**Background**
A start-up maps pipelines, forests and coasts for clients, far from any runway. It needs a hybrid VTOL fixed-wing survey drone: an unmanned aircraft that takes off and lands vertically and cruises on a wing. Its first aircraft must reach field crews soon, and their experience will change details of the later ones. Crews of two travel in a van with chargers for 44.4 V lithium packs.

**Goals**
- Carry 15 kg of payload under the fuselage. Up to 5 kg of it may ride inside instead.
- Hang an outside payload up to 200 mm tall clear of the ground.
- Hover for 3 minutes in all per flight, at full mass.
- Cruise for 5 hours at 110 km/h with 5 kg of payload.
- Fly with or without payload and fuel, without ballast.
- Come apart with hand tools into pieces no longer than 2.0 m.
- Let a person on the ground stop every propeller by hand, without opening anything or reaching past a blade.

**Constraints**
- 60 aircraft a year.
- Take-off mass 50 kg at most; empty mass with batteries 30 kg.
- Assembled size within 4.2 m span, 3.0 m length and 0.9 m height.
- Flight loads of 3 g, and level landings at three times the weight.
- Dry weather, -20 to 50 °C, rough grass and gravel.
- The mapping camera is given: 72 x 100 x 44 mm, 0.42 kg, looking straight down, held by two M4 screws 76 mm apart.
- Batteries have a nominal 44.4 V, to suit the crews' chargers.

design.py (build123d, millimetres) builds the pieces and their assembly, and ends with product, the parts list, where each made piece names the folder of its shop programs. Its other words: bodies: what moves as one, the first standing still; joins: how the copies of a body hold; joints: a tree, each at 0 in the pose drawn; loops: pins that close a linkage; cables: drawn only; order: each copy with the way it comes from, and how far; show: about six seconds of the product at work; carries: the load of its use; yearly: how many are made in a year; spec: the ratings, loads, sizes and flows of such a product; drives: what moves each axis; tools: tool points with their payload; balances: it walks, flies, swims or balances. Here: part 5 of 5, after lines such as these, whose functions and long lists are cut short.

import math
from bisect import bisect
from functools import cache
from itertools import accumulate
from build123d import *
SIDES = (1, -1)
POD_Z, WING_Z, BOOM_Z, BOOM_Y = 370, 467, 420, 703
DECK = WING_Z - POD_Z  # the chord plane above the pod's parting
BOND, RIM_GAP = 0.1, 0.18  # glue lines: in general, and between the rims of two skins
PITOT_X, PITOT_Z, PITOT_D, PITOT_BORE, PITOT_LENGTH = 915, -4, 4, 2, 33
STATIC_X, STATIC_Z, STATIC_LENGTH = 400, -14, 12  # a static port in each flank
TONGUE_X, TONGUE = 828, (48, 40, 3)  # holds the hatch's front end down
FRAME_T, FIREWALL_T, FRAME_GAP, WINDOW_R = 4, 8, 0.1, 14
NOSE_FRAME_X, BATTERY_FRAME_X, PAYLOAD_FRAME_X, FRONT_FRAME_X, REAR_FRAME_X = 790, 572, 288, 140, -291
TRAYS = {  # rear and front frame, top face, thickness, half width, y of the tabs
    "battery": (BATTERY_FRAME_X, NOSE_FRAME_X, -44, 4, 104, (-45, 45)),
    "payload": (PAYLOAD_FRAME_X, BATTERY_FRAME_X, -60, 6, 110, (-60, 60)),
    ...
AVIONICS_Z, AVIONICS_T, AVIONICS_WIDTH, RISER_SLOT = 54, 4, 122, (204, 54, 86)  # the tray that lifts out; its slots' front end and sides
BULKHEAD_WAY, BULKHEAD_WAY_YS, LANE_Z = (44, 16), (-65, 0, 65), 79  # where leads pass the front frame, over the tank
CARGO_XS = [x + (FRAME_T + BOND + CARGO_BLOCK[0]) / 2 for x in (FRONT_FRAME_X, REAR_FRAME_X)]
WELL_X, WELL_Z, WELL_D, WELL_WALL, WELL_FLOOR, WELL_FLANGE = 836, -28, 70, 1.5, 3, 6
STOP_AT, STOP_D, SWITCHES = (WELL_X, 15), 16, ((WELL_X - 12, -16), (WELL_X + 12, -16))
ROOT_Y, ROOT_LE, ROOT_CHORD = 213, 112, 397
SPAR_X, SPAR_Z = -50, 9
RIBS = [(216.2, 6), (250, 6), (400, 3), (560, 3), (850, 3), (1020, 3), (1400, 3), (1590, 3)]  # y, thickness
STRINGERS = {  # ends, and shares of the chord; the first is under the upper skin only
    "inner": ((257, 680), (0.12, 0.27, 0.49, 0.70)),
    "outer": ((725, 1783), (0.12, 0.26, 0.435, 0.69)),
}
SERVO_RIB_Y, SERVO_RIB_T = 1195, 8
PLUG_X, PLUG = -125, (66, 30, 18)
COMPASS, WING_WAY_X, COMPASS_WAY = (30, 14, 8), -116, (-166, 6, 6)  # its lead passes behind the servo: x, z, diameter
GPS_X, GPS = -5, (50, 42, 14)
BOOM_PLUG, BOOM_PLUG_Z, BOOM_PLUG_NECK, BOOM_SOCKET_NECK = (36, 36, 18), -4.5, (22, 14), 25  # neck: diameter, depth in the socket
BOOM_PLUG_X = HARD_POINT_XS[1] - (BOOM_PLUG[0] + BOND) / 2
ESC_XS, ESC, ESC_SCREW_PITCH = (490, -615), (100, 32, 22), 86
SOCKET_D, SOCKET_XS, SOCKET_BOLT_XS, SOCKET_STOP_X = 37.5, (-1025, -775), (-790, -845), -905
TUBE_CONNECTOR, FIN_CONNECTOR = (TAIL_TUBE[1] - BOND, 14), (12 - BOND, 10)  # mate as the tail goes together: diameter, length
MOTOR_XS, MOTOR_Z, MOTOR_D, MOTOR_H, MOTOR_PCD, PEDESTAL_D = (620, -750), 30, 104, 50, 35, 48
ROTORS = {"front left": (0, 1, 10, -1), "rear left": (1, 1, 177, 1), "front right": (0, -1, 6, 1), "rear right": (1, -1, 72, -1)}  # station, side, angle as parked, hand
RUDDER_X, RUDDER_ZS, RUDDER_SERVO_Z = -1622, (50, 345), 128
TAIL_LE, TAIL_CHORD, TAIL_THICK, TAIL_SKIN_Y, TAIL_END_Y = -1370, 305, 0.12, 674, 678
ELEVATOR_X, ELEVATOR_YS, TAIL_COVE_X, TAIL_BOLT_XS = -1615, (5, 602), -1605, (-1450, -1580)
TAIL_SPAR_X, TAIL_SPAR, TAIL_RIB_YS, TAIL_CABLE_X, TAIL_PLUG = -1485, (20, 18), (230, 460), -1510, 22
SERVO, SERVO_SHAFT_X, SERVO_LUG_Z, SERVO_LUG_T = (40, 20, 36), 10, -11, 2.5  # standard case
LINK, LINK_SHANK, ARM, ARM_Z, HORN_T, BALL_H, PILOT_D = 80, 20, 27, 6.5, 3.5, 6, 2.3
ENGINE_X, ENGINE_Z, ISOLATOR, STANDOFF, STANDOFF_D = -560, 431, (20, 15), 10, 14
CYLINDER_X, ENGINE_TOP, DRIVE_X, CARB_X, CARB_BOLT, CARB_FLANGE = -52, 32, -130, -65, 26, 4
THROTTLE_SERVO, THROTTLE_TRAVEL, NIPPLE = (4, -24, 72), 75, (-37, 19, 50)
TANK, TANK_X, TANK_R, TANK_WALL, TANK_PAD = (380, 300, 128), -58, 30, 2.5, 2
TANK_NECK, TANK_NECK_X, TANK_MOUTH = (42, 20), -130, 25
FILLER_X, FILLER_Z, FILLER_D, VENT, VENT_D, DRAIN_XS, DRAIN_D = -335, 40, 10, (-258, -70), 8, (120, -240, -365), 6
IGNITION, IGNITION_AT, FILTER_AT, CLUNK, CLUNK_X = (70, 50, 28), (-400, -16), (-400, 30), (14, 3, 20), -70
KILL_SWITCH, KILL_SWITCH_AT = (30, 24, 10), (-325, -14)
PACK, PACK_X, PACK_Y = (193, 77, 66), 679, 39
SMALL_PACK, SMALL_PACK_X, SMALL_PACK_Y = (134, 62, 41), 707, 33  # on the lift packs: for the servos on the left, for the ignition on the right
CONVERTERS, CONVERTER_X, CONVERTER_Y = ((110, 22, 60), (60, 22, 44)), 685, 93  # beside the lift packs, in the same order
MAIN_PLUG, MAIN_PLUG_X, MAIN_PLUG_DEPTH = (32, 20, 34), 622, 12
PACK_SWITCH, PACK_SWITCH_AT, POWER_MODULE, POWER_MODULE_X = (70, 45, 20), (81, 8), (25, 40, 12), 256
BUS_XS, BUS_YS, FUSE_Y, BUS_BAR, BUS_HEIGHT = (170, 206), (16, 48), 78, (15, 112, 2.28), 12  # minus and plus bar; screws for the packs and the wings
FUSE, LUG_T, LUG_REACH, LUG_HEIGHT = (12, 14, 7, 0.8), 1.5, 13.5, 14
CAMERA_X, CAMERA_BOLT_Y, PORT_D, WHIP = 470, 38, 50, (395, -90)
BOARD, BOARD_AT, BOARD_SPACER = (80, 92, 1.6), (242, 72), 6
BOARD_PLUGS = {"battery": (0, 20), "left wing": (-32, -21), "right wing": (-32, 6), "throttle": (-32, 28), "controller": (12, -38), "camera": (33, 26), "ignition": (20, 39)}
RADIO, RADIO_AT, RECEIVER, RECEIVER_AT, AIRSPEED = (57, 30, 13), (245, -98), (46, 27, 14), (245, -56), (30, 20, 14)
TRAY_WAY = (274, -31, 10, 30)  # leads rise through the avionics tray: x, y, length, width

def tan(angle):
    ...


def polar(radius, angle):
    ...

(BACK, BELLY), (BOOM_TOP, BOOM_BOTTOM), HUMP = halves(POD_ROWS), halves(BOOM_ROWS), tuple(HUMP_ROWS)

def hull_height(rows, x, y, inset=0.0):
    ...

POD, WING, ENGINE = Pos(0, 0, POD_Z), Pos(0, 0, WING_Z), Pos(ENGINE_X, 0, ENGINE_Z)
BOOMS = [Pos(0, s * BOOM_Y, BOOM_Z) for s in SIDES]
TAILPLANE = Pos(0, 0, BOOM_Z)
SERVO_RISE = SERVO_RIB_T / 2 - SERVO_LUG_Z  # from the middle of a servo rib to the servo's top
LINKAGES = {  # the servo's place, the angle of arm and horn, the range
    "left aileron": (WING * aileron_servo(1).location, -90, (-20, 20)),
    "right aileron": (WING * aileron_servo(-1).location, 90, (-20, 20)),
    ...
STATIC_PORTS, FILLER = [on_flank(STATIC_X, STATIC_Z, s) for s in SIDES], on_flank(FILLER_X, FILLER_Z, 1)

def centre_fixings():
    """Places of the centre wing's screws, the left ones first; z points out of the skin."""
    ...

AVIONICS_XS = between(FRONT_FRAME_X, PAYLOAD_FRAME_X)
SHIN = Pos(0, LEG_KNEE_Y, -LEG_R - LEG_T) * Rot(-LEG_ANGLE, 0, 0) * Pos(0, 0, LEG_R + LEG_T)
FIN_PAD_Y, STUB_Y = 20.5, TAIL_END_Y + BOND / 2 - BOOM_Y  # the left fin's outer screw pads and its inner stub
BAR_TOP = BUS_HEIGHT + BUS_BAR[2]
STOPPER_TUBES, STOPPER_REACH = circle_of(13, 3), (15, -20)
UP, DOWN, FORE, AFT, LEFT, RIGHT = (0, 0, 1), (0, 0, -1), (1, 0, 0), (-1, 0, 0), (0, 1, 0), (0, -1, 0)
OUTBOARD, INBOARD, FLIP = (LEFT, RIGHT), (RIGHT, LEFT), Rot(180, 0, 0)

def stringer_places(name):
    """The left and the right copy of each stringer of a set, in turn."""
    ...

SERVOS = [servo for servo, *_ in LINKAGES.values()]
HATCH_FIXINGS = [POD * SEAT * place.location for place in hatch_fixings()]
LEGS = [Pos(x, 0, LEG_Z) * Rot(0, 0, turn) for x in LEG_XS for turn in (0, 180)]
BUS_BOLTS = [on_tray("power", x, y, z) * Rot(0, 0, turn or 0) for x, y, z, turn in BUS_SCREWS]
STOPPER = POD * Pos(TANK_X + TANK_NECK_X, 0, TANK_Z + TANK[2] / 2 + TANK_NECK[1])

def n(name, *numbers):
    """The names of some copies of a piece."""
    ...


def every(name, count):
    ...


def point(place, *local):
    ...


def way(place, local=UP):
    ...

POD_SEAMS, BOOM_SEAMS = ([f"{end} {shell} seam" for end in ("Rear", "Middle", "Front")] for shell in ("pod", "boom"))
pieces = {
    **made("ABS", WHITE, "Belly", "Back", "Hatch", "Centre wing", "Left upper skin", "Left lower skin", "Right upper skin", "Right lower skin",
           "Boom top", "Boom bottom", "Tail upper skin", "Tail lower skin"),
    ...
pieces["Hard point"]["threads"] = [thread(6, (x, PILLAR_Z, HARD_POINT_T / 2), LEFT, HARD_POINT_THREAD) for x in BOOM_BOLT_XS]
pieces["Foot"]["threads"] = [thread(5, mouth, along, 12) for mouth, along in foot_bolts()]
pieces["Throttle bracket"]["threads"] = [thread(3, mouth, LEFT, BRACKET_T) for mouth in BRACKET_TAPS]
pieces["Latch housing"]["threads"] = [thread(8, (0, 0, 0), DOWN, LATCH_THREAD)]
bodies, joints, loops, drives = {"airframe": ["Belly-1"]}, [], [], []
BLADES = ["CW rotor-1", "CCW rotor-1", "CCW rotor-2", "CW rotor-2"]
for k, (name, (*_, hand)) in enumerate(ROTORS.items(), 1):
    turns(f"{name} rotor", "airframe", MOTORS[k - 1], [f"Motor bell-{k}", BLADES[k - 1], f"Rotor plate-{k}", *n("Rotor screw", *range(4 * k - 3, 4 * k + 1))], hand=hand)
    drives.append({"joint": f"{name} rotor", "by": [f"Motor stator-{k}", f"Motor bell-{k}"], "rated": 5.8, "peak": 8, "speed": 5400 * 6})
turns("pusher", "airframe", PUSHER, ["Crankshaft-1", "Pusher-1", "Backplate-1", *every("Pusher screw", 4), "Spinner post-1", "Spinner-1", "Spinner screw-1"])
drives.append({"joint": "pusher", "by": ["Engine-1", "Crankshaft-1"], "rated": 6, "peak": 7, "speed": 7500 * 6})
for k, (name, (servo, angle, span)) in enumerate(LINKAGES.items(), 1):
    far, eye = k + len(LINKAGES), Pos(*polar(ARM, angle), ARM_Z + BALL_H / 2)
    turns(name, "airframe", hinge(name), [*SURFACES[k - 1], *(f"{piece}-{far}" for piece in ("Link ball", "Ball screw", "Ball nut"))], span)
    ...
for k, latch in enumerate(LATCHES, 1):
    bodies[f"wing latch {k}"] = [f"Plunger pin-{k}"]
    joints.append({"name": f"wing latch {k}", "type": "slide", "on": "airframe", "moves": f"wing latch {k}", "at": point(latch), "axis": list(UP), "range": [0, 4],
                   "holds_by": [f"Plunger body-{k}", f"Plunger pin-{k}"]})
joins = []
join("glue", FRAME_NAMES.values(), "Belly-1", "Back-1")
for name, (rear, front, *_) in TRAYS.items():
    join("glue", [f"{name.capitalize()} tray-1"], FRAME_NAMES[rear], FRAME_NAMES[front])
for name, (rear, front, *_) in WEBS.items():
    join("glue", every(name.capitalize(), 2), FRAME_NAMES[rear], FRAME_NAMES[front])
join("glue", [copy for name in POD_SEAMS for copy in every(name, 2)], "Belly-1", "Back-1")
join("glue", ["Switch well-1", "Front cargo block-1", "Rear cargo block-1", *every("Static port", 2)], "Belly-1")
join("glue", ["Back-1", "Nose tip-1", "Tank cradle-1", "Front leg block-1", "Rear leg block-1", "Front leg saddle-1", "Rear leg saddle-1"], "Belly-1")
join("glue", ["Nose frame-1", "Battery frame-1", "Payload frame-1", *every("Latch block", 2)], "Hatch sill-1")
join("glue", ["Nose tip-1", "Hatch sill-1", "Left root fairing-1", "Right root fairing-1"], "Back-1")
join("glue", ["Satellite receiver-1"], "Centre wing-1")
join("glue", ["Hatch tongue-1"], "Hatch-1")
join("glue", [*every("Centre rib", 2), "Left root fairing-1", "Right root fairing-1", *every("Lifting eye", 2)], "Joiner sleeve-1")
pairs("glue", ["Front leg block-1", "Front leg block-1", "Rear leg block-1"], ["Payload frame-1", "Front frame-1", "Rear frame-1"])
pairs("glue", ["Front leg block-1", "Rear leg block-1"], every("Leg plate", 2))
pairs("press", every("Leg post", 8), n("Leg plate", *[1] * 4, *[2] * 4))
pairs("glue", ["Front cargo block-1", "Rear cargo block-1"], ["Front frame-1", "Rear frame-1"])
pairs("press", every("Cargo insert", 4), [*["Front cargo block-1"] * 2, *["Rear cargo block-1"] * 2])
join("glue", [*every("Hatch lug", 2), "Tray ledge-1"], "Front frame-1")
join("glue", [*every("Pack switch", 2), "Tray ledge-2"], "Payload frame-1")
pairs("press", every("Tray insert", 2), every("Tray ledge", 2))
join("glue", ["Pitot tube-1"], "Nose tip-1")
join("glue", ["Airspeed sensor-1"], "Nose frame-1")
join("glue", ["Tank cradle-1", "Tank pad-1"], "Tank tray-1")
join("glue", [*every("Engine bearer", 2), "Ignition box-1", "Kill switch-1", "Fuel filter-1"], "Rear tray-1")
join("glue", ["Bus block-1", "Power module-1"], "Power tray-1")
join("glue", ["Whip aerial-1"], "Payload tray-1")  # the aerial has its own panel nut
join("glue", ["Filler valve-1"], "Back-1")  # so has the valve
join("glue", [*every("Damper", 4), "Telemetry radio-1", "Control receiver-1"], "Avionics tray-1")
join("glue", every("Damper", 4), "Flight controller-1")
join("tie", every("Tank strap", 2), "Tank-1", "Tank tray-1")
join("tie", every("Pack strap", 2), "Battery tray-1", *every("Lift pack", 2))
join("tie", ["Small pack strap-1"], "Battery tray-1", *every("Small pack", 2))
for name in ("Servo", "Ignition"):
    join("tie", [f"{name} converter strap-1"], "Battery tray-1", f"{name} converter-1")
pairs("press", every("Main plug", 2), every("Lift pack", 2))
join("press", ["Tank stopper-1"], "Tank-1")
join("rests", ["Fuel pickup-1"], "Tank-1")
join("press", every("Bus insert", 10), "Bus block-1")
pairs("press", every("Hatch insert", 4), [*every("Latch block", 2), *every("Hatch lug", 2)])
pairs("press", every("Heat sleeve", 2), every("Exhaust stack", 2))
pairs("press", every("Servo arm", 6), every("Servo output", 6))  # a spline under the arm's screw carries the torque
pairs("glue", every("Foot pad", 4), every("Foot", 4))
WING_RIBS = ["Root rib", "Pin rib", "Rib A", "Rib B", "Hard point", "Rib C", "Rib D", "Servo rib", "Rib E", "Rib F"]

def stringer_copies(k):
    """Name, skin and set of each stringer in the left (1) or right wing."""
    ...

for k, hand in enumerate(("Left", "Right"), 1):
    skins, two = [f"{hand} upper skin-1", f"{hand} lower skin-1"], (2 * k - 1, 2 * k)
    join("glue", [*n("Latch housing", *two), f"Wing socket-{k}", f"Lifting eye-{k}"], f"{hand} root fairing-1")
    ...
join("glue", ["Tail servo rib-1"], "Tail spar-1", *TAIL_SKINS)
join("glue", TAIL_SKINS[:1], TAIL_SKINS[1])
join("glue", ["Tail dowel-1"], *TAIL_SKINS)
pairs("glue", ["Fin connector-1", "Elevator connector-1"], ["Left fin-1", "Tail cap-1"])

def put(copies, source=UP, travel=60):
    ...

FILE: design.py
def group(name, first, *steps):
    return {"group": name, "steps": [{"put": [first] if isinstance(first, str) else first}, *steps]}


def servo_steps(k, source=None, screws=None):
    """A servo with its arm goes into its seat and is screwed down."""
    out = way(SERVOS[k - 1])
    return [group(f"servo {k}", [f"Servo case-{k}", f"Servo output-{k}"], put(f"Servo arm-{k}", out, 10), put(f"Arm screw-{k}", out, 15)),
            put(f"@servo {k}", source or out), put(screws or n("Servo screw", *range(4 * k - 3, 4 * k + 1)), out, 15)]


def pushrod_steps(k, nuts_sideways=False):
    servo, far = SERVOS[k - 1], k + len(LINKAGES)
    ends = ((k, way(servo, AFT)), (far, way(servo, FORE)))
    nuts = [{"put": [f"Ball nut-{j}"], "path": [way(servo, (0, 0, -6)), *[[60 * v for v in end]] * nuts_sideways]} for j, end in ends]
    return [group(f"pushrod {k}", f"Pushrod-{k}", *(step for j, end in ends for step in (put(f"Jam nut-{j}", end, 15), put([f"Ball link-{j}", f"Link ball-{j}"], end, 15)))),
            put(f"@pushrod {k}", way(servo), 20), put(n("Ball screw", k, far), way(servo), 20), *nuts]


def foot_steps(k):
    outward = way(LEGS[k - 1] * SHIN)
    return [put(f"Foot-{k}", outward, 30), put(n("Foot screw", 2 * k - 1, 2 * k), [-v for v in outward], 25), put(f"Foot pad-{k}", DOWN, 10)]


def stub_steps(k, hand):
    inserts = (put(f"Centre insert-{j}", centre_fixings()[j - 1].z_dir, 15) for j in range(3 * k - 2, 3 * k + 1))
    return [group(f"{hand} stub", f"{hand} root fairing-1", *inserts), put(f"@{hand} stub", OUTBOARD[k - 1]),
            put(n("Latch housing", 2 * k - 1, 2 * k), UP, 40), put(f"Wing socket-{k}", OUTBOARD[k - 1], 30)]


def hatch_steps(k, hatch, screws):
    """A servo is screwed to its hatch on the bench, and goes up into its rib with it."""
    up = max((way(SERVOS[k - 1], across) for across in (LEFT, RIGHT)), key=lambda v: v[2])
    return [group(f"{hatch} and servo", f"{hatch}-1", *servo_steps(k, up)), put(f"@{hatch} and servo", [-v for v in up]), put(n("Servo hatch screw", *screws), DOWN, 20)]


def wing_steps(k, hand):
    out, inward, two = OUTBOARD[k - 1], INBOARD[k - 1], (2 * k - 1, 2 * k)
    places = [place for name in STRINGERS for place in stringer_places(name)[k - 1 :: 2]]
    return [
        group(f"{hand} wing", f"Outer spar-{k}", put(f"Spar bush-{k + 2}", inward, 260), put(f"Spar bush-{k}", inward, 30), put(f"Inner spar-{k}", inward, 260),
              *(put(f"{rib}-{k}", inward, 520) for rib in WING_RIBS[4::-1]), put(f"Torque tube-{k}", inward, 510), *(put(f"{rib}-{k}", out, 970) for rib in WING_RIBS[5:]),
              put([*n("Wing pin", *two), f"Wing plug-{k}", f"Compass-{k}"], inward), put(f"Boom plug-{k}", AFT),
              *(put(copy, way(place, LEFT), 15) for (copy, *_), place in zip(stringer_copies(k), places)), put(f"{hand} lower skin-1", DOWN, 80),
              {"put": [f"Wing dowel-{k}"], "path": [[-0.4, 0, 0], [0, 0, 40]]}, put([f"Trailing wedge-{k}", f"Cove strip-{k}"], UP, 40), put(f"{hand} upper skin-1", UP, 80),
              put(f"{hand} tip-1", out, 40), put(n("Aileron eye", *two), AFT, 30), put(f"{hand} aileron-1", AFT, 80), put(f"Aileron rod-{k}", out, 700),
              *hatch_steps(k, f"{hand} wing hatch", two), *pushrod_steps(k)),
        put(f"@{hand} wing", out, 320),
        *(put([f"Plunger body-{j}", f"Plunger pin-{j}"], UP, 30) for j in two),
    ]


def seam_steps(names, left, right):
    return [put([f"{name}-{k}"], source, 30) for name in names for k, source in ((left, LEFT), (right, RIGHT))]


def boom_steps(k):
    two, four = (2 * k - 1, 2 * k), range(4 * k - 3, 4 * k + 1)
    return [
        group(f"doubler {k}", f"Spine doubler-{k}", put([f"Clinch nut-{k}", f"Boom socket-{k}"], DOWN, 15)),
        group(f"socket {k}", f"Tail socket-{k}", put(f"Boom connector-{k}", FORE, 140)),
        group(f"boom {k}", f"Spine-{k}", put(n("Boom former", *four[:2]), FORE, 460), put(n("Boom former", *four[2:]), AFT, 490),
              put(f"Nacelle former-{two[0]}", FORE, 100), put(f"Nacelle former-{two[1]}", AFT, 180), put(n("Controller nut", *four), UP, 15),
              {"put": [f"@doubler {k}"], "path": [[0, 0, -5], [900, 0, 0]]},
              *({"put": [f"{name}-{j}"], "path": [[0, 0, -5], [way, 0, 0]]} for name in ("Motor plate", "Speed controller") for j, way in zip(two, (220, -310))),
              put(n("Controller screw", *four), DOWN, 45), put(f"@socket {k}", AFT, 100), put(n("Socket bolt", *two), LEFT), put(n("Socket nut", *two), RIGHT, 20),
              *seam_steps(BOOM_SEAMS, *two), put(f"Boom top-{k}"), put(f"Boom bottom-{k}", DOWN, 70), put([f"Pylon-{k}", *n("Motor pedestal", *two)]),
              *(put([f"Motor stator-{j}", f"Motor bell-{j}"], UP, 20) for j in two), put(n("Motor screw", *range(8 * k - 7, 8 * k + 1)), DOWN)),
        put(f"@boom {k}", DOWN), put(n("Boom bolt", 3 * k - 2, 3 * k - 1, 3 * k), DOWN, 90), put(f"Top bolt-{k}", UP, 80), put(f"Blanking plug-{k}", UP, 10),
    ]


def fin_steps(k, hand):
    return [
        group(f"tail tube {k}", f"Tail tube-{k}", put(f"Tube plug-{k}", AFT, 40), put(f"Tail connector-{k}", FORE, 25)),
        group(f"{hand} cover", f"{hand} servo cover-1", *servo_steps(k + 2, OUTBOARD[k - 1])),
        group(f"{hand} fin", f"{hand} fin-1", put(f"Fin nose-{k}", FORE, 20), *[put("Fin connector-1", RIGHT, 15)] * (k == 1),
              put(f"@{hand} cover", INBOARD[k - 1]), put(n("Cover screw", 2 * k - 1, 2 * k), INBOARD[k - 1], 15),
              put(f"{hand} rudder-1", AFT, 110), put(f"Rudder wire-{k}", UP, 345), *pushrod_steps(k + 2), put(f"@tail tube {k}", FORE, 170)),
    ]


HANDS = list(enumerate(("Left", "Right"), 1))
order = [
    # The engine
    group("engine", ["Engine-1", "Crankshaft-1"], put(["Carburettor-1", "Throttle lever-1"]), put(every("Carburettor screw", 2), UP, 70),
          put("Throttle bracket-1", UP, 70), put(every("Bracket screw", 2), UP, 70),
          *servo_steps(6, screws=every("Throttle servo screw", 4)), *pushrod_steps(6, True),
          put(every("Exhaust stack", 2), UP, 70), put(every("Stack screw", 4), UP, 130),
          put(every("Heat sleeve", 2), UP, 120), put(every("Engine standoff", 4), FORE, 20), put(every("Isolator", 4), FORE, 30)),
    # The pod: its frames and trays are tabbed together round the tank, from the firewall forward.
    group("tank", "Tank-1", {"put": ["Fuel pickup-1"], "path": [[0, 0, 40], [TANK_X + TANK_NECK_X - CLUNK_X + CLUNK[2] / 2, 0, 0], [0, 0, TANK[2]]]}, put("Tank stopper-1", UP, 30)),
    group("avionics", "Avionics tray-1", put([*every("Damper", 4), *every("Board spacer", 4), "Telemetry radio-1", "Control receiver-1"], UP, 30),
          put(["Flight controller-1", "Servo board-1"], UP, 30), put(every("Board screw", 4), UP, 25), put(every("Board nut", 4), DOWN, 25)),
    group("bus", "Bus block-1", put(every("Bus insert", 10), UP, 15), put(every("Bus bar", 2), UP, 25), put(every("Wing fuse", 2), UP, 25), put(every("Ring lug", 8), UP, 25),
          put(every("Bus screw", 10), UP, 30)),
    group("switches", "Switch well-1", put("Stop button-1", DOWN, 50), put(["Stop nut-1", *every("Switch", 2)], UP, 30), put(every("Switch nut", 2), DOWN, 40)),
    *(step for k, end in enumerate(("Front", "Rear"), 1) for step in (
        group(f"ledge {k}", f"Tray ledge-{k}", put(f"Tray insert-{k}", UP, 15)),
        group(f"cargo block {k}", f"{end} cargo block-1", put(n("Cargo insert", 2 * k - 1, 2 * k), UP, 15)),
        group(f"leg plate {k}", f"Leg plate-{k}", put(n("Leg post", *range(4 * k - 3, 4 * k + 1)), UP, 25)))),
    *(group(f"hatch fixing {k}", host, put(f"Hatch insert-{k}", way(place), 15))
      for k, (host, place) in enumerate(zip([*every("Latch block", 2), *every("Hatch lug", 2)], HATCH_FIXINGS), 1)),
    group("frames", "Firewall-1", put("Firewall grommet-1", FORE, 15), put("@engine", AFT), put(every("Firewall washer", 4), FORE, 10), put(every("Firewall screw", 4), FORE, 25),
          put("Rear tray-1", FORE), put(every("Engine bearer", 2), FORE), put("Rear frame-1", FORE), put(["Ignition box-1", "Kill switch-1", "Fuel filter-1"], UP, 150),
          put("Tank tray-1", FORE), put("Tank cradle-1", DOWN), put("Tank pad-1"), put("@tank", UP, 200), *({"put": [strap], "in_place": "wound"} for strap in every("Tank strap", 2)),
          put(every("Centre rib", 2), FORE), put("Front frame-1", FORE), put(every("Bulkhead grommet", 3), FORE, 15), put("@hatch fixing 3", FORE, 20), put("@hatch fixing 4", FORE, 20),
          put("@ledge 1", FORE, 20), put("Power tray-1", FORE), put("@bus", UP, 20), put("Power module-1", UP, 20), put("Payload frame-1", FORE), put("@ledge 2", AFT, 20),
          put(every("Pack switch", 2), AFT, 20), put("Payload tray-1", FORE), put("Battery frame-1", FORE), put("Battery tray-1", FORE), put("Nose frame-1", FORE),
          put("Airspeed sensor-1", FORE, 20), *seam_steps(POD_SEAMS, 1, 2)),
    {"put": ["Belly-1"]},
    put(["Front leg block-1", "Rear leg block-1", "Vent grommet-1"], UP, 100), put(["Front leg saddle-1", "Rear leg saddle-1"], DOWN),
    *(put(f"@{name}", UP, 100) for name in ("leg plate 1", "leg plate 2", "cargo block 1", "cargo block 2", "switches")),
    *(step for k in (1, 2) for step in (group(f"bow {k}", f"Leg bow-{k}", *foot_steps(2 * k - 1), *foot_steps(2 * k)), put(f"@bow {k}", DOWN))),
    put(every("Leg bolt", 8), DOWN), put("@frames", UP, 120), put("Whip aerial-1", UP, 150), *(put(f"Static port-{k}", port.z_dir, 20) for k, port in enumerate(STATIC_PORTS, 1)),
    # The pod is closed, and the centre wing built on it.
    put("Hatch sill-1", UP, 60), put("Back-1", UP, 170), put("Filler valve-1", FILLER.z_dir, 30),
    put("Nose tip-1", FORE, 20), put("Pitot tube-1", FORE, 40), put("@hatch fixing 1", UP, 30), put("@hatch fixing 2", UP, 30),
    *(step for k, hand in HANDS for step in stub_steps(k, hand)),
    put("Joiner sleeve-1", LEFT, 440), put("Lifting eye-1", LEFT, 10), put("Lifting eye-2", RIGHT, 10), put("Centre wing-1", UP, 80), put("Satellite receiver-1", UP, 20),
    *(put(f"Centre screw-{k}", place.z_dir, 20) for k, place in enumerate(centre_fixings(), 1)),
    {"put": ["@avionics"], "path": [[0, 0, 36], [30, 0, 0], [0, 0, 100]]}, put(every("Tray screw", 2), UP, 80), put("Camera-1", UP, 220), put(every("Camera screw", 2), DOWN, 40),
    *({"put": [pack], "path": [[0, 0, 30], [-40, 0, 0], [0, 0, 150]]} for pack in (*every("Lift pack", 2), "Servo converter-1", "Ignition converter-1")),
    *({"put": [strap], "in_place": "wound"} for strap in (*every("Pack strap", 2), "Servo converter strap-1", "Ignition converter strap-1")),
    *({"put": [pack], "path": [[0, 0, 30], [-40, 0, 0], [0, 0, 150]]} for pack in every("Small pack", 2)),
    {"put": ["Small pack strap-1"], "in_place": "wound"}, put(every("Main plug", 2), UP, 30),
    group("hatch", "Hatch-1", put("Hatch tongue-1", DOWN, 20)),
    {**put("@hatch", (-0.8, 0, 0.6), 160), "turn": {"at": point(POD, TONGUE_X + 4, 0, hull_height(BACK, TONGUE_X + 4, 0)), "axis": list(LEFT), "angle": 6}},
    *(put(screw, way(place), 20) for screw, place in zip([*every("Thumb screw", 2), *every("Hatch screw", 2)], HATCH_FIXINGS)),
    # Wings, booms and tail
    put("Wing joiner-1", LEFT, 740),
    *(step for k, hand in HANDS for step in (*wing_steps(k, hand), *boom_steps(k), *fin_steps(k, hand))),
    *(group(f"tail cap {k}", f"Tail cap-{k}", put([*n("Tail insert", k, k + 2), *["Elevator connector-1"] * (k == 1)], OUTBOARD[k - 1], 15)) for k, _ in HANDS),
    group("tail", "Tail spar-1", put("Tail servo rib-1", LEFT, 690), put(n("Tail rib", 1, 2), LEFT, 460), put(n("Tail rib", 3, 4), RIGHT, 460),
          put(every("Tail strip", 2), AFT, 30), put("Tail lower skin-1", DOWN), {"put": ["Tail dowel-1"], "path": [[-0.4, 0, 0], [0, 0, 40]]}, put("Tail upper skin-1"),
          put("Elevator joiner-1", LEFT), *(put(f"{hand} elevator-1", OUTBOARD[k - 1]) for k, hand in HANDS), put(every("Elevator eye", 4), UP, 30), put(every("Cross pin", 2), UP, 20),
          *hatch_steps(5, "Tail hatch", (5, 6)), *pushrod_steps(5),
          *(step for k, hand in HANDS for step in (put(f"@tail cap {k}", OUTBOARD[k - 1], 30), put(f"Elevator rod-{k}", OUTBOARD[k - 1], 480),
                                                   put(f"@{hand} fin", OUTBOARD[k - 1], 30), put(n("Fin screw", k, k + 2), OUTBOARD[k - 1])))),
    put("@tail", AFT, 130), put(every("Collar bolt", 2)), put(every("Collar nut", 2), DOWN, 20),
    # The propellers go on last, after the motors' directions and the cut-offs are tested.
    put(BLADES, UP, 20), put(every("Rotor plate", 4), UP, 10), put(every("Rotor screw", 16), UP, 25),
    put("Pusher-1", AFT), put("Backplate-1", AFT, 30), put(every("Pusher screw", 4), AFT, 40), put("Spinner post-1", AFT, 10),
    put("Spinner-1", AFT, 100), put("Spinner screw-1", AFT, 100),
]


# 44.4 V, 210 A in hover, 470 A briefly: two 12S packs in parallel. Each > main plug > 6 AWG (105 A) > pack switch > plus bar; back by the minus bar.
#   Plus bar > a 175 A fuse for each wing > 6 AWG > wing socket and plug > boom plug and socket > 8 AWG (53 A, 117 A peak) > two 150 A speed
#   controllers > three phase leads with bullet plugs to each motor. They commutate without sensors and brake electrically: no encoders, no brakes.
# 7.4 V for servos, 2 A in cruise, 26 A with all six stalled: left small pack > converter > servo board > a 5 A fuse for each servo, 2 A for the camera.
# 7.4 V for the ignition, 1 A, apart from all else: right small pack > converter > stop button > ignition switch (Switch-2) > kill switch (by radio) > ignition box.
# 5 V, 1 A, from two sources: power module on the bus bars, and the board's regulator behind a 2 A fuse > flight controller > satellite receiver,
#   telemetry radio, control receiver, airspeed sensor. The board's 5 V also feeds the compass in each wing.
# Stop: the stop button's other contact and the arming switch (Switch-1) in series hold both pack switches on; the button stops rotors and engine.
# Signals: the flight controller's twelve outputs and its CAN bus > servo board > a trunk to each wing (aileron, compass, two speed controllers, rudder
#   and, on the left, elevator), the throttle servo, the kill switch and the camera's shutter. It reads both packs' currents, the lift and the servo
#   rail's voltages, and the engine's speed. The engine's Hall sensor times the ignition box.
# Fuel stays behind the front frame: filler valve in the flank > tank > weighted pickup > filter > carburettor; vent and drains leave under the belly.
# Air: pitot tube and both static ports > airspeed sensor.
def lead(d, finish, datum, *corners, side=1):
    """A cable or hose along straight runs, bent at each corner to a little over three diameters."""
    corners = [Vector(point(datum, x, side * y, z)) for x, y, z in corners]
    runs = [(b - a).normalized() for a, b in zip(corners, corners[1:])]
    through = [(corners[0], runs[0])]
    for corner, before, after in zip(corners[1:], runs, runs[1:]):
        back = 3.4 * d * tan(before.get_angle(after) / 2)
        through += [(corner - before * back, before), (corner + after * back, after)]
    return {"d": d, "finish": finish, "through": [["airframe", [round(v, 2) for v in at], [round(v, 4) for v in run]] for at, run in (*through, (corners[-1], runs[-1]))]}


def from_board(plug, up):
    x, y = (a + b for a, b in zip(BOARD_AT, BOARD_PLUGS[plug]))
    return (x, y, AVIONICS_Z + BOARD_SPACER + BOARD[2]), (x, y, up)


def from_lug(screw, up):
    x, y, z = point(POD.inverse() * BUS_BOLTS[screw], LUG_REACH, 0, LUG_HEIGHT)
    return (x, y, z), (x, y, up)


def to_socket(lane, x):
    """Aft between the tank and the joiner's sleeve, and out through the centre rib."""
    out, z = math.copysign(1, lane), DECK + SPAR_Z
    return (x, lane, LANE_Z), (x, out * 107, z), (x, out * (ROOT_Y - BOND / 2 - PLUG[1]), z)


def to_boom(x, end_x):
    """From the wing's plug along the wing to the boom's plug."""
    return (x, ROOT_Y + BOND + PLUG[1], SPAR_Z), (x, 580, SPAR_Z), (end_x, 660, 5), (end_x, BOOM_Y - BOOM_PLUG[1] / 2, 5)


def to_engine(lane, wide):
    """Through the bulkhead's middle grommet, and round the tank's neck."""
    return (150, lane, LANE_Z), (-100, lane, LANE_Z), (-155, wide, LANE_Z), (-225, wide, LANE_Z), (-275, lane, LANE_Z)


def along_flank(y, z, first=BATTERY_FRAME_X + 20, last=PAYLOAD_FRAME_X - 20):
    """Past the payload bay, through its frames' side windows."""
    return (first, y, z), (last, y, z)


def through_tray(y, up):
    return (TRAY_WAY[0], y, AVIONICS_Z - 32), (TRAY_WAY[0], y, up)


RED, DARK, HOSE = "red rubber", "black rubber", "yellow rubber"
PLUS_X, MINUS_X, TRUNK_X = -122, -133, -146  # the leads in the wing
MAIN_Y, MAIN_Z = PACK_Y + MAIN_PLUG[1] / 2, TRAYS["battery"][2] + PACK[2] + 12
SWITCH_X, (SWITCH_Y, SWITCH_Z) = AVIONICS_XS[1] - PACK_SWITCH[2] / 2, PACK_SWITCH_AT
WELL_TOP, KILL_TOP = WELL_Z + WELL_FLOOR, TRAYS["rear"][2] + KILL_SWITCH[2]
FILL, FEED, AIR = ([tuple(point(POD.inverse() * STOPPER, x, y, z)) for z in STOPPER_REACH] for x, y in STOPPER_TUBES)
cables = [
    lead(6, RED, POD, *from_board("battery", 112), (300, 92, 112), (330, 128, 70), (360, 136, 21), (585, 136, 21), (606, 128, -24), (645, 128, -24),
         (645, CONVERTER_Y + CONVERTERS[0][1] / 2, -24)),
    lead(4, DARK, POD, *from_board("controller", 98), (254, 4, 98), (254, 4, 77)),
    lead(3, DARK, POD, *from_board("camera", 84), (310, 98, 84), (330, 120, 20), (340, 120, -30), (CAMERA_X, 120, -45), (CAMERA_X, 50, -45)),
    lead(6, DARK, POD, *from_board("left wing", 87), (160, 52, LANE_Z), *to_socket(52, TRUNK_X)),
    lead(6, DARK, POD, *from_board("right wing", 104), (210, -52, 104), (160, -52, LANE_Z), *to_socket(-52, TRUNK_X)),
    lead(3, DARK, POD, *from_board("throttle", 92), (185, 100, 92), (170, 12, 88), *to_engine(12, 33), (-380, 6, 82), (-450, 6, 103), (-552, 6, 103), (-552, 6, 123)),
    lead(3, DARK, POD, *from_board("ignition", 120), (185, 20, 120), (175, -4, 92), *to_engine(-4, -31), (KILL_SWITCH_AT[0], -6, LANE_Z), (KILL_SWITCH_AT[0], -6, KILL_TOP)),
    lead(3, DARK, POD, (KILL_SWITCH_AT[0] - KILL_SWITCH[0] / 2, -14, 1), (IGNITION_AT[0] + IGNITION[0] / 2, -14, 1)),
    lead(3, DARK, POD, (-435, -28, 14), (-465, -28, 14), (-500, -15, 47), (ENGINE_X, -15, 47)),
    # From the small packs down to their converters, between the straps
    *(lead(3, RED, POD, (700, SMALL_PACK_Y + SMALL_PACK[1] / 2, 45), (700, CONVERTER_Y, 45), (700, CONVERTER_Y, TRAYS["battery"][2] + sizes[2]), side=s) for s, sizes in zip(SIDES, CONVERTERS)),
    # The stop button and the switches
    lead(3, RED, POD, (CONVERTER_X + CONVERTERS[1][0] / 2, -CONVERTER_Y, -10), (782, -84, -8), (812, -48, -6), (822, -24, 18), (*STOP_AT, 18), (*STOP_AT, WELL_Z + 28)),
    *(lead(2, RED, POD, (x, STOP_AT[1], WELL_Z + 28), (x, STOP_AT[1], 9), (at[0], at[1], 9), (*at, WELL_TOP + 15)) for x, at in zip((WELL_X - 4, WELL_X + 4), SWITCHES)),
    lead(3, RED, POD, (SWITCHES[1][0], -20, WELL_TOP + 5), (SWITCHES[1][0], -52, -16), (782, -84, -16), (760, -122, -10), *along_flank(-136, -4, last=200),
         (180, -110, 18), (180, -44, 18), (155, -58, 30), (155, -58, 66), (160, -12, LANE_Z), *to_engine(-12, -37)[1:], (KILL_SWITCH_AT[0], -20, LANE_Z), (KILL_SWITCH_AT[0], -20, KILL_TOP)),
    lead(2.5, RED, POD, (SWITCHES[0][0], -20, WELL_TOP + 5), (SWITCHES[0][0], -46, -22), (782, -80, -22), (757, -118, -16), *along_flank(-137, -10, last=SWITCH_X),
         (SWITCH_X, -SWITCH_Y - PACK_SWITCH[0] / 2, -10)),
    lead(2.5, RED, POD, (SWITCH_X, SWITCH_Y - PACK_SWITCH[0] / 2, -8), (SWITCH_X, PACK_SWITCH[0] / 2 - SWITCH_Y, -8)),
    # The flight controller's supply, sensors and radios
    lead(2.5, RED, POD, (BUS_XS[1] + BUS_BAR[0] / 2, 4, -39), (POWER_MODULE_X - POWER_MODULE[0] / 2, 4, -44)),
    lead(2.5, DARK, POD, (BUS_XS[0], -4, TRAYS["power"][2] + BAR_TOP), (BUS_XS[0], -4, -16), (220, -4, -16), (232, -4, -44), (POWER_MODULE_X - POWER_MODULE[0] / 2, -4, -44)),
    lead(3, DARK, POD, (POWER_MODULE_X, -10, -40), (POWER_MODULE_X, -10, -24), (248, -30, -10), (248, -30, 22), *through_tray(-22, 72), (261, -10, 72)),

    lead(2.5, DARK, POD, (SWITCH_X, PACK_SWITCH[0] / 2 - SWITCH_Y, 22), *through_tray(-32, 68), (261, -16, 68)),
    lead(3, DARK, POD, (180, 4, 77), (180, 4, 95), (150, 4, LANE_Z), (GPS_X, 4, LANE_Z), (GPS_X, 0, DECK + 55.1)),
    lead(3, DARK, POD, (235, -22, 65), (235, RECEIVER_AT[1] + RECEIVER[1] / 2, 63)),
    lead(3, DARK, POD, (215, -22, 65), (215, -50, 62), (215, -76, 62), (222, RADIO_AT[1] + RADIO[1] / 2, 62)),
    lead(2.5, DARK, POD, (265, RADIO_AT[1], 67), (265, RADIO_AT[1], 82), (305, RADIO_AT[1], 82), (330, -122, 30), (WHIP[0], -122, -57.5), (WHIP[0], WHIP[1] - 5, -57.5)),
    lead(3, DARK, POD, (800, 0, 6), (800, 0, 28), (802, -52, 27), (779, -70, 28), (740, -116, 26), (650, -112, 8), (608, -120, 8),
         *along_flank(-136, 21, 585, 250), (250, -40, 21), *through_tray(-40, 76), (261, -20, 74)),
    lead(6, "clear", POD, (PITOT_X, 0, PITOT_Z), (NOSE_FRAME_X + FRAME_T / 2 + AIRSPEED[2], 0, PITOT_Z)),
    # Fuel
    lead(5, HOSE, POD, FEED[1], (FEED[1][0], 0, -48.5), (CLUNK_X - CLUNK[2], 0, -48.5)),
    lead(5, HOSE, POD, FEED[0], (FEED[0][0], 0, 126), (-262, 22, 112), (-310, 24, 50), (-340, FILTER_AT[1], 5), (FILTER_AT[0] + 25, FILTER_AT[1], 5)),
    lead(5, HOSE, POD, (FILTER_AT[0] - 25, FILTER_AT[1], 5), (-460, FILTER_AT[1], 5), (-500, NIPPLE[1], 44), (-549, NIPPLE[1], 44),
         (-549, NIPPLE[1], ENGINE_Z - POD_Z + NIPPLE[2]), point(POD.inverse() * ENGINE, *NIPPLE)),
    lead(5, HOSE, POD, FILL[0], (*FILL[0][:2], 124), (-260, 70, 120), (-266, 90, 36), *(tuple(FILLER.offset(-depth).origin) for depth in (62, 20))),
    lead(5, HOSE, POD, AIR[0], (*AIR[0][:2], 124), (*VENT, 124), (*VENT, -88)),
]
for side, boom in zip(SIDES, BOOMS):
    cables += [
        lead(8, RED, POD, (MAIN_PLUG_X + 7, MAIN_Y, MAIN_Z), (MAIN_PLUG_X + 9, 105, MAIN_Z), *along_flank(148, SWITCH_Z, MAIN_PLUG_X, SWITCH_X), (SWITCH_X, SWITCH_Y + PACK_SWITCH[0] / 2, SWITCH_Z), side=side),
        lead(8, RED, POD, (SWITCH_X, SWITCH_Y - PACK_SWITCH[0] / 2, SWITCH_Z), (SWITCH_X, BUS_YS[0], SWITCH_Z), *from_lug(4, SWITCH_Z)[::-1], side=side),
        lead(8, DARK, POD, (MAIN_PLUG_X - 7, MAIN_Y, MAIN_Z), *along_flank(148, MAIN_Z, MAIN_PLUG_X - 7, 228), (228, BUS_YS[0], MAIN_Z), *from_lug(0, MAIN_Z)[::-1], side=side),
        lead(8, RED, POD, *from_lug(6, LANE_Z), *to_socket(FUSE_Y, PLUS_X), side=side),
        lead(8, DARK, POD, *from_lug(1, LANE_Z), *to_socket(BUS_YS[1] + LUG_REACH, MINUS_X), side=side),
        lead(5, "clear", POD, *(tuple(STATIC_PORTS[0].offset(-depth).origin) for depth in (STATIC_LENGTH, 32)), (BATTERY_FRAME_X + 20, 146, -14), (745, 128, 6), (782, 84, 14),
             (800, 55, 12), (800, 32, -4), (800, AIRSPEED[0] / 2, -4), side=side),
        lead(5.5, DARK, POD, (-435, IGNITION_AT[1] * side + 8, 12), (-462, IGNITION_AT[1] * side + 8, 12), (-500, 6, 39), (-549, 6, 39), (-549, 126, 61), (ENGINE_X + CYLINDER_X + 22, 126, 61), side=side),
        lead(8, RED, WING, *to_boom(PLUS_X, BOOM_PLUG_X + 12), side=side),
        lead(8, DARK, WING, *to_boom(MINUS_X, BOOM_PLUG_X + 1), side=side),
        lead(5, DARK, WING, *to_boom(TRUNK_X, BOOM_PLUG_X - 11), side=side),
        lead(3, DARK, WING, (-107, ROOT_Y + BOND + PLUG[1], SPAR_Z), (-107, SERVO_RIB_Y + SERVO_RISE - SERVO[2], SPAR_Z), side=side),
        lead(3, DARK, WING, (-112, ROOT_Y + BOND + PLUG[1], SPAR_Z), (-112, 1040, SPAR_Z), *((COMPASS_WAY[0], SERVO_RIB_Y + dy, COMPASS_WAY[1]) for dy in (-60, 50)),
             (WING_WAY_X, 1380, 7.5), (WING_WAY_X, RIBS[-1][0] - RIBS[-1][1] / 2 - COMPASS[2], 7.5), side=side),
        lead(3, DARK, boom, (BOOM_PLUG_X - BOOM_PLUG[0] / 2, 5.5, 2), (-220, 5.5, 2), (-260, 5.5, -12), (-745, 5.5, -12), (-775, 5.5, -6.5), (SOCKET_STOP_X + TUBE_CONNECTOR[1], 5.5, -6.5), side=side),
        lead(3, DARK, boom, (SOCKET_STOP_X - TUBE_CONNECTOR[1], 7, -6.5), (-1490, 7, -6.5), (-1527, 0, -6.5), (-1533, 0, RUDDER_SERVO_Z - SERVO[2]), side=side),
    ]
    for ahead, esc_x, motor_x in zip(SIDES, ESC_XS, MOTOR_XS):
        start, inner, outer = BOOM_PLUG_X + ahead * BOOM_PLUG[0] / 2, esc_x - ahead * ESC[0] / 2, esc_x + ahead * ESC[0] / 2
        cables += [lead(d, finish, boom, (start, y, z), (inner, y, z), side=side) for d, finish, y, z in ((6, RED, 12, 8), (6, DARK, -12, 8), (2.5, DARK, -12, 1))]
        for k in (-1, 0, 1):
            (out, aft), sag, entry = polar(1, 20 - 11 * k), -50 - 2 * k, motor_x + 16 + 6 * k
            start, bend = ((motor_x - r * aft, r * out, MOTOR_Z + 6.5) for r in (MOTOR_D / 2 - 1, MOTOR_D / 2 + 17))
            low = Vector(entry - 8, 38 + 3 * k, sag), Vector(entry, 12 * k, sag)
            plug = [tuple(low[0] + (low[1] - low[0]) * share) for share in (0.25, 0.55)]
            cables += [lead(4, DARK, boom, start, bend, (bend[0] + 10, 60, sag + 22), *map(tuple, low), (entry, 12 * k, 4), (outer, 12 * k, 4), side=side),
                       lead(6.5, RED, boom, *plug, side=side)]  # the sleeve of its bullet plug
cables += [
    lead(3, DARK, BOOMS[0], (SOCKET_STOP_X - TUBE_CONNECTOR[1], -7, -6.5), (-1478, -6, -6), (TAIL_CABLE_X + 16, 0, 0), (TAIL_CABLE_X, -2, 0), (TAIL_CABLE_X, STUB_Y + FIN_CONNECTOR[1], 0)),
    lead(3, DARK, TAILPLANE, (TAIL_CABLE_X, TAIL_END_Y - FIN_CONNECTOR[1], 0), (TAIL_CABLE_X, 11, 0), (ELEVATOR_X + LINK + SERVO_SHAFT_X, 11, 0)),
]

HOVER = {f"{name} rotor": 1440 for name in ROTORS}
product = {
    "name": "Hybrid VTOL fixed-wing drone",
    "yearly": 60,
    "pieces": pieces, "bodies": bodies, "joins": joins, "joints": joints, "loops": loops, "drives": drives, "cables": cables, "order": order,
    "tools": [{"on": "Belly-1", "at": point(POD, sum(CARGO_XS) / 2, 0, -BELLY[3][2]), "payload_kg": 15}],  # of these, up to 5 kg may ride in the nose bay
    "balances": True,
    "show": [
        {"move": {"left aileron": 20, "right aileron": 20, "elevator": 25, "left rudder": 25, "right rudder": 25}, "seconds": 0.6},
        {"move": {"left aileron": -20, "right aileron": -20, "elevator": -25, "left rudder": -25, "right rudder": -25}, "seconds": 0.8},
        {"move": {"left aileron": 0, "right aileron": 0, "elevator": 0, "left rudder": 0, "right rudder": 0}, "seconds": 0.4},
        {"move": HOVER, "seconds": 1.6, "steady": True},
        {"move": {**{name: 2 * angle for name, angle in HOVER.items()}, "throttle": THROTTLE_TRAVEL, "pusher": 1440}, "seconds": 1.6, "steady": True},
        {"move": {"pusher": 2880, "throttle": 50, "elevator": -8, "left aileron": 10, "right aileron": 10}, "seconds": 1.4, "steady": True},
    ],
    "carries": [{"on": ["Front cargo block-1", "Rear cargo block-1"], "newtons": 150}, {"on": ["Payload tray-1"], "newtons": 150}],
    "spec": {"size": [2690, 3800, 793], "grams": 30000, "volts": 44.4},
}
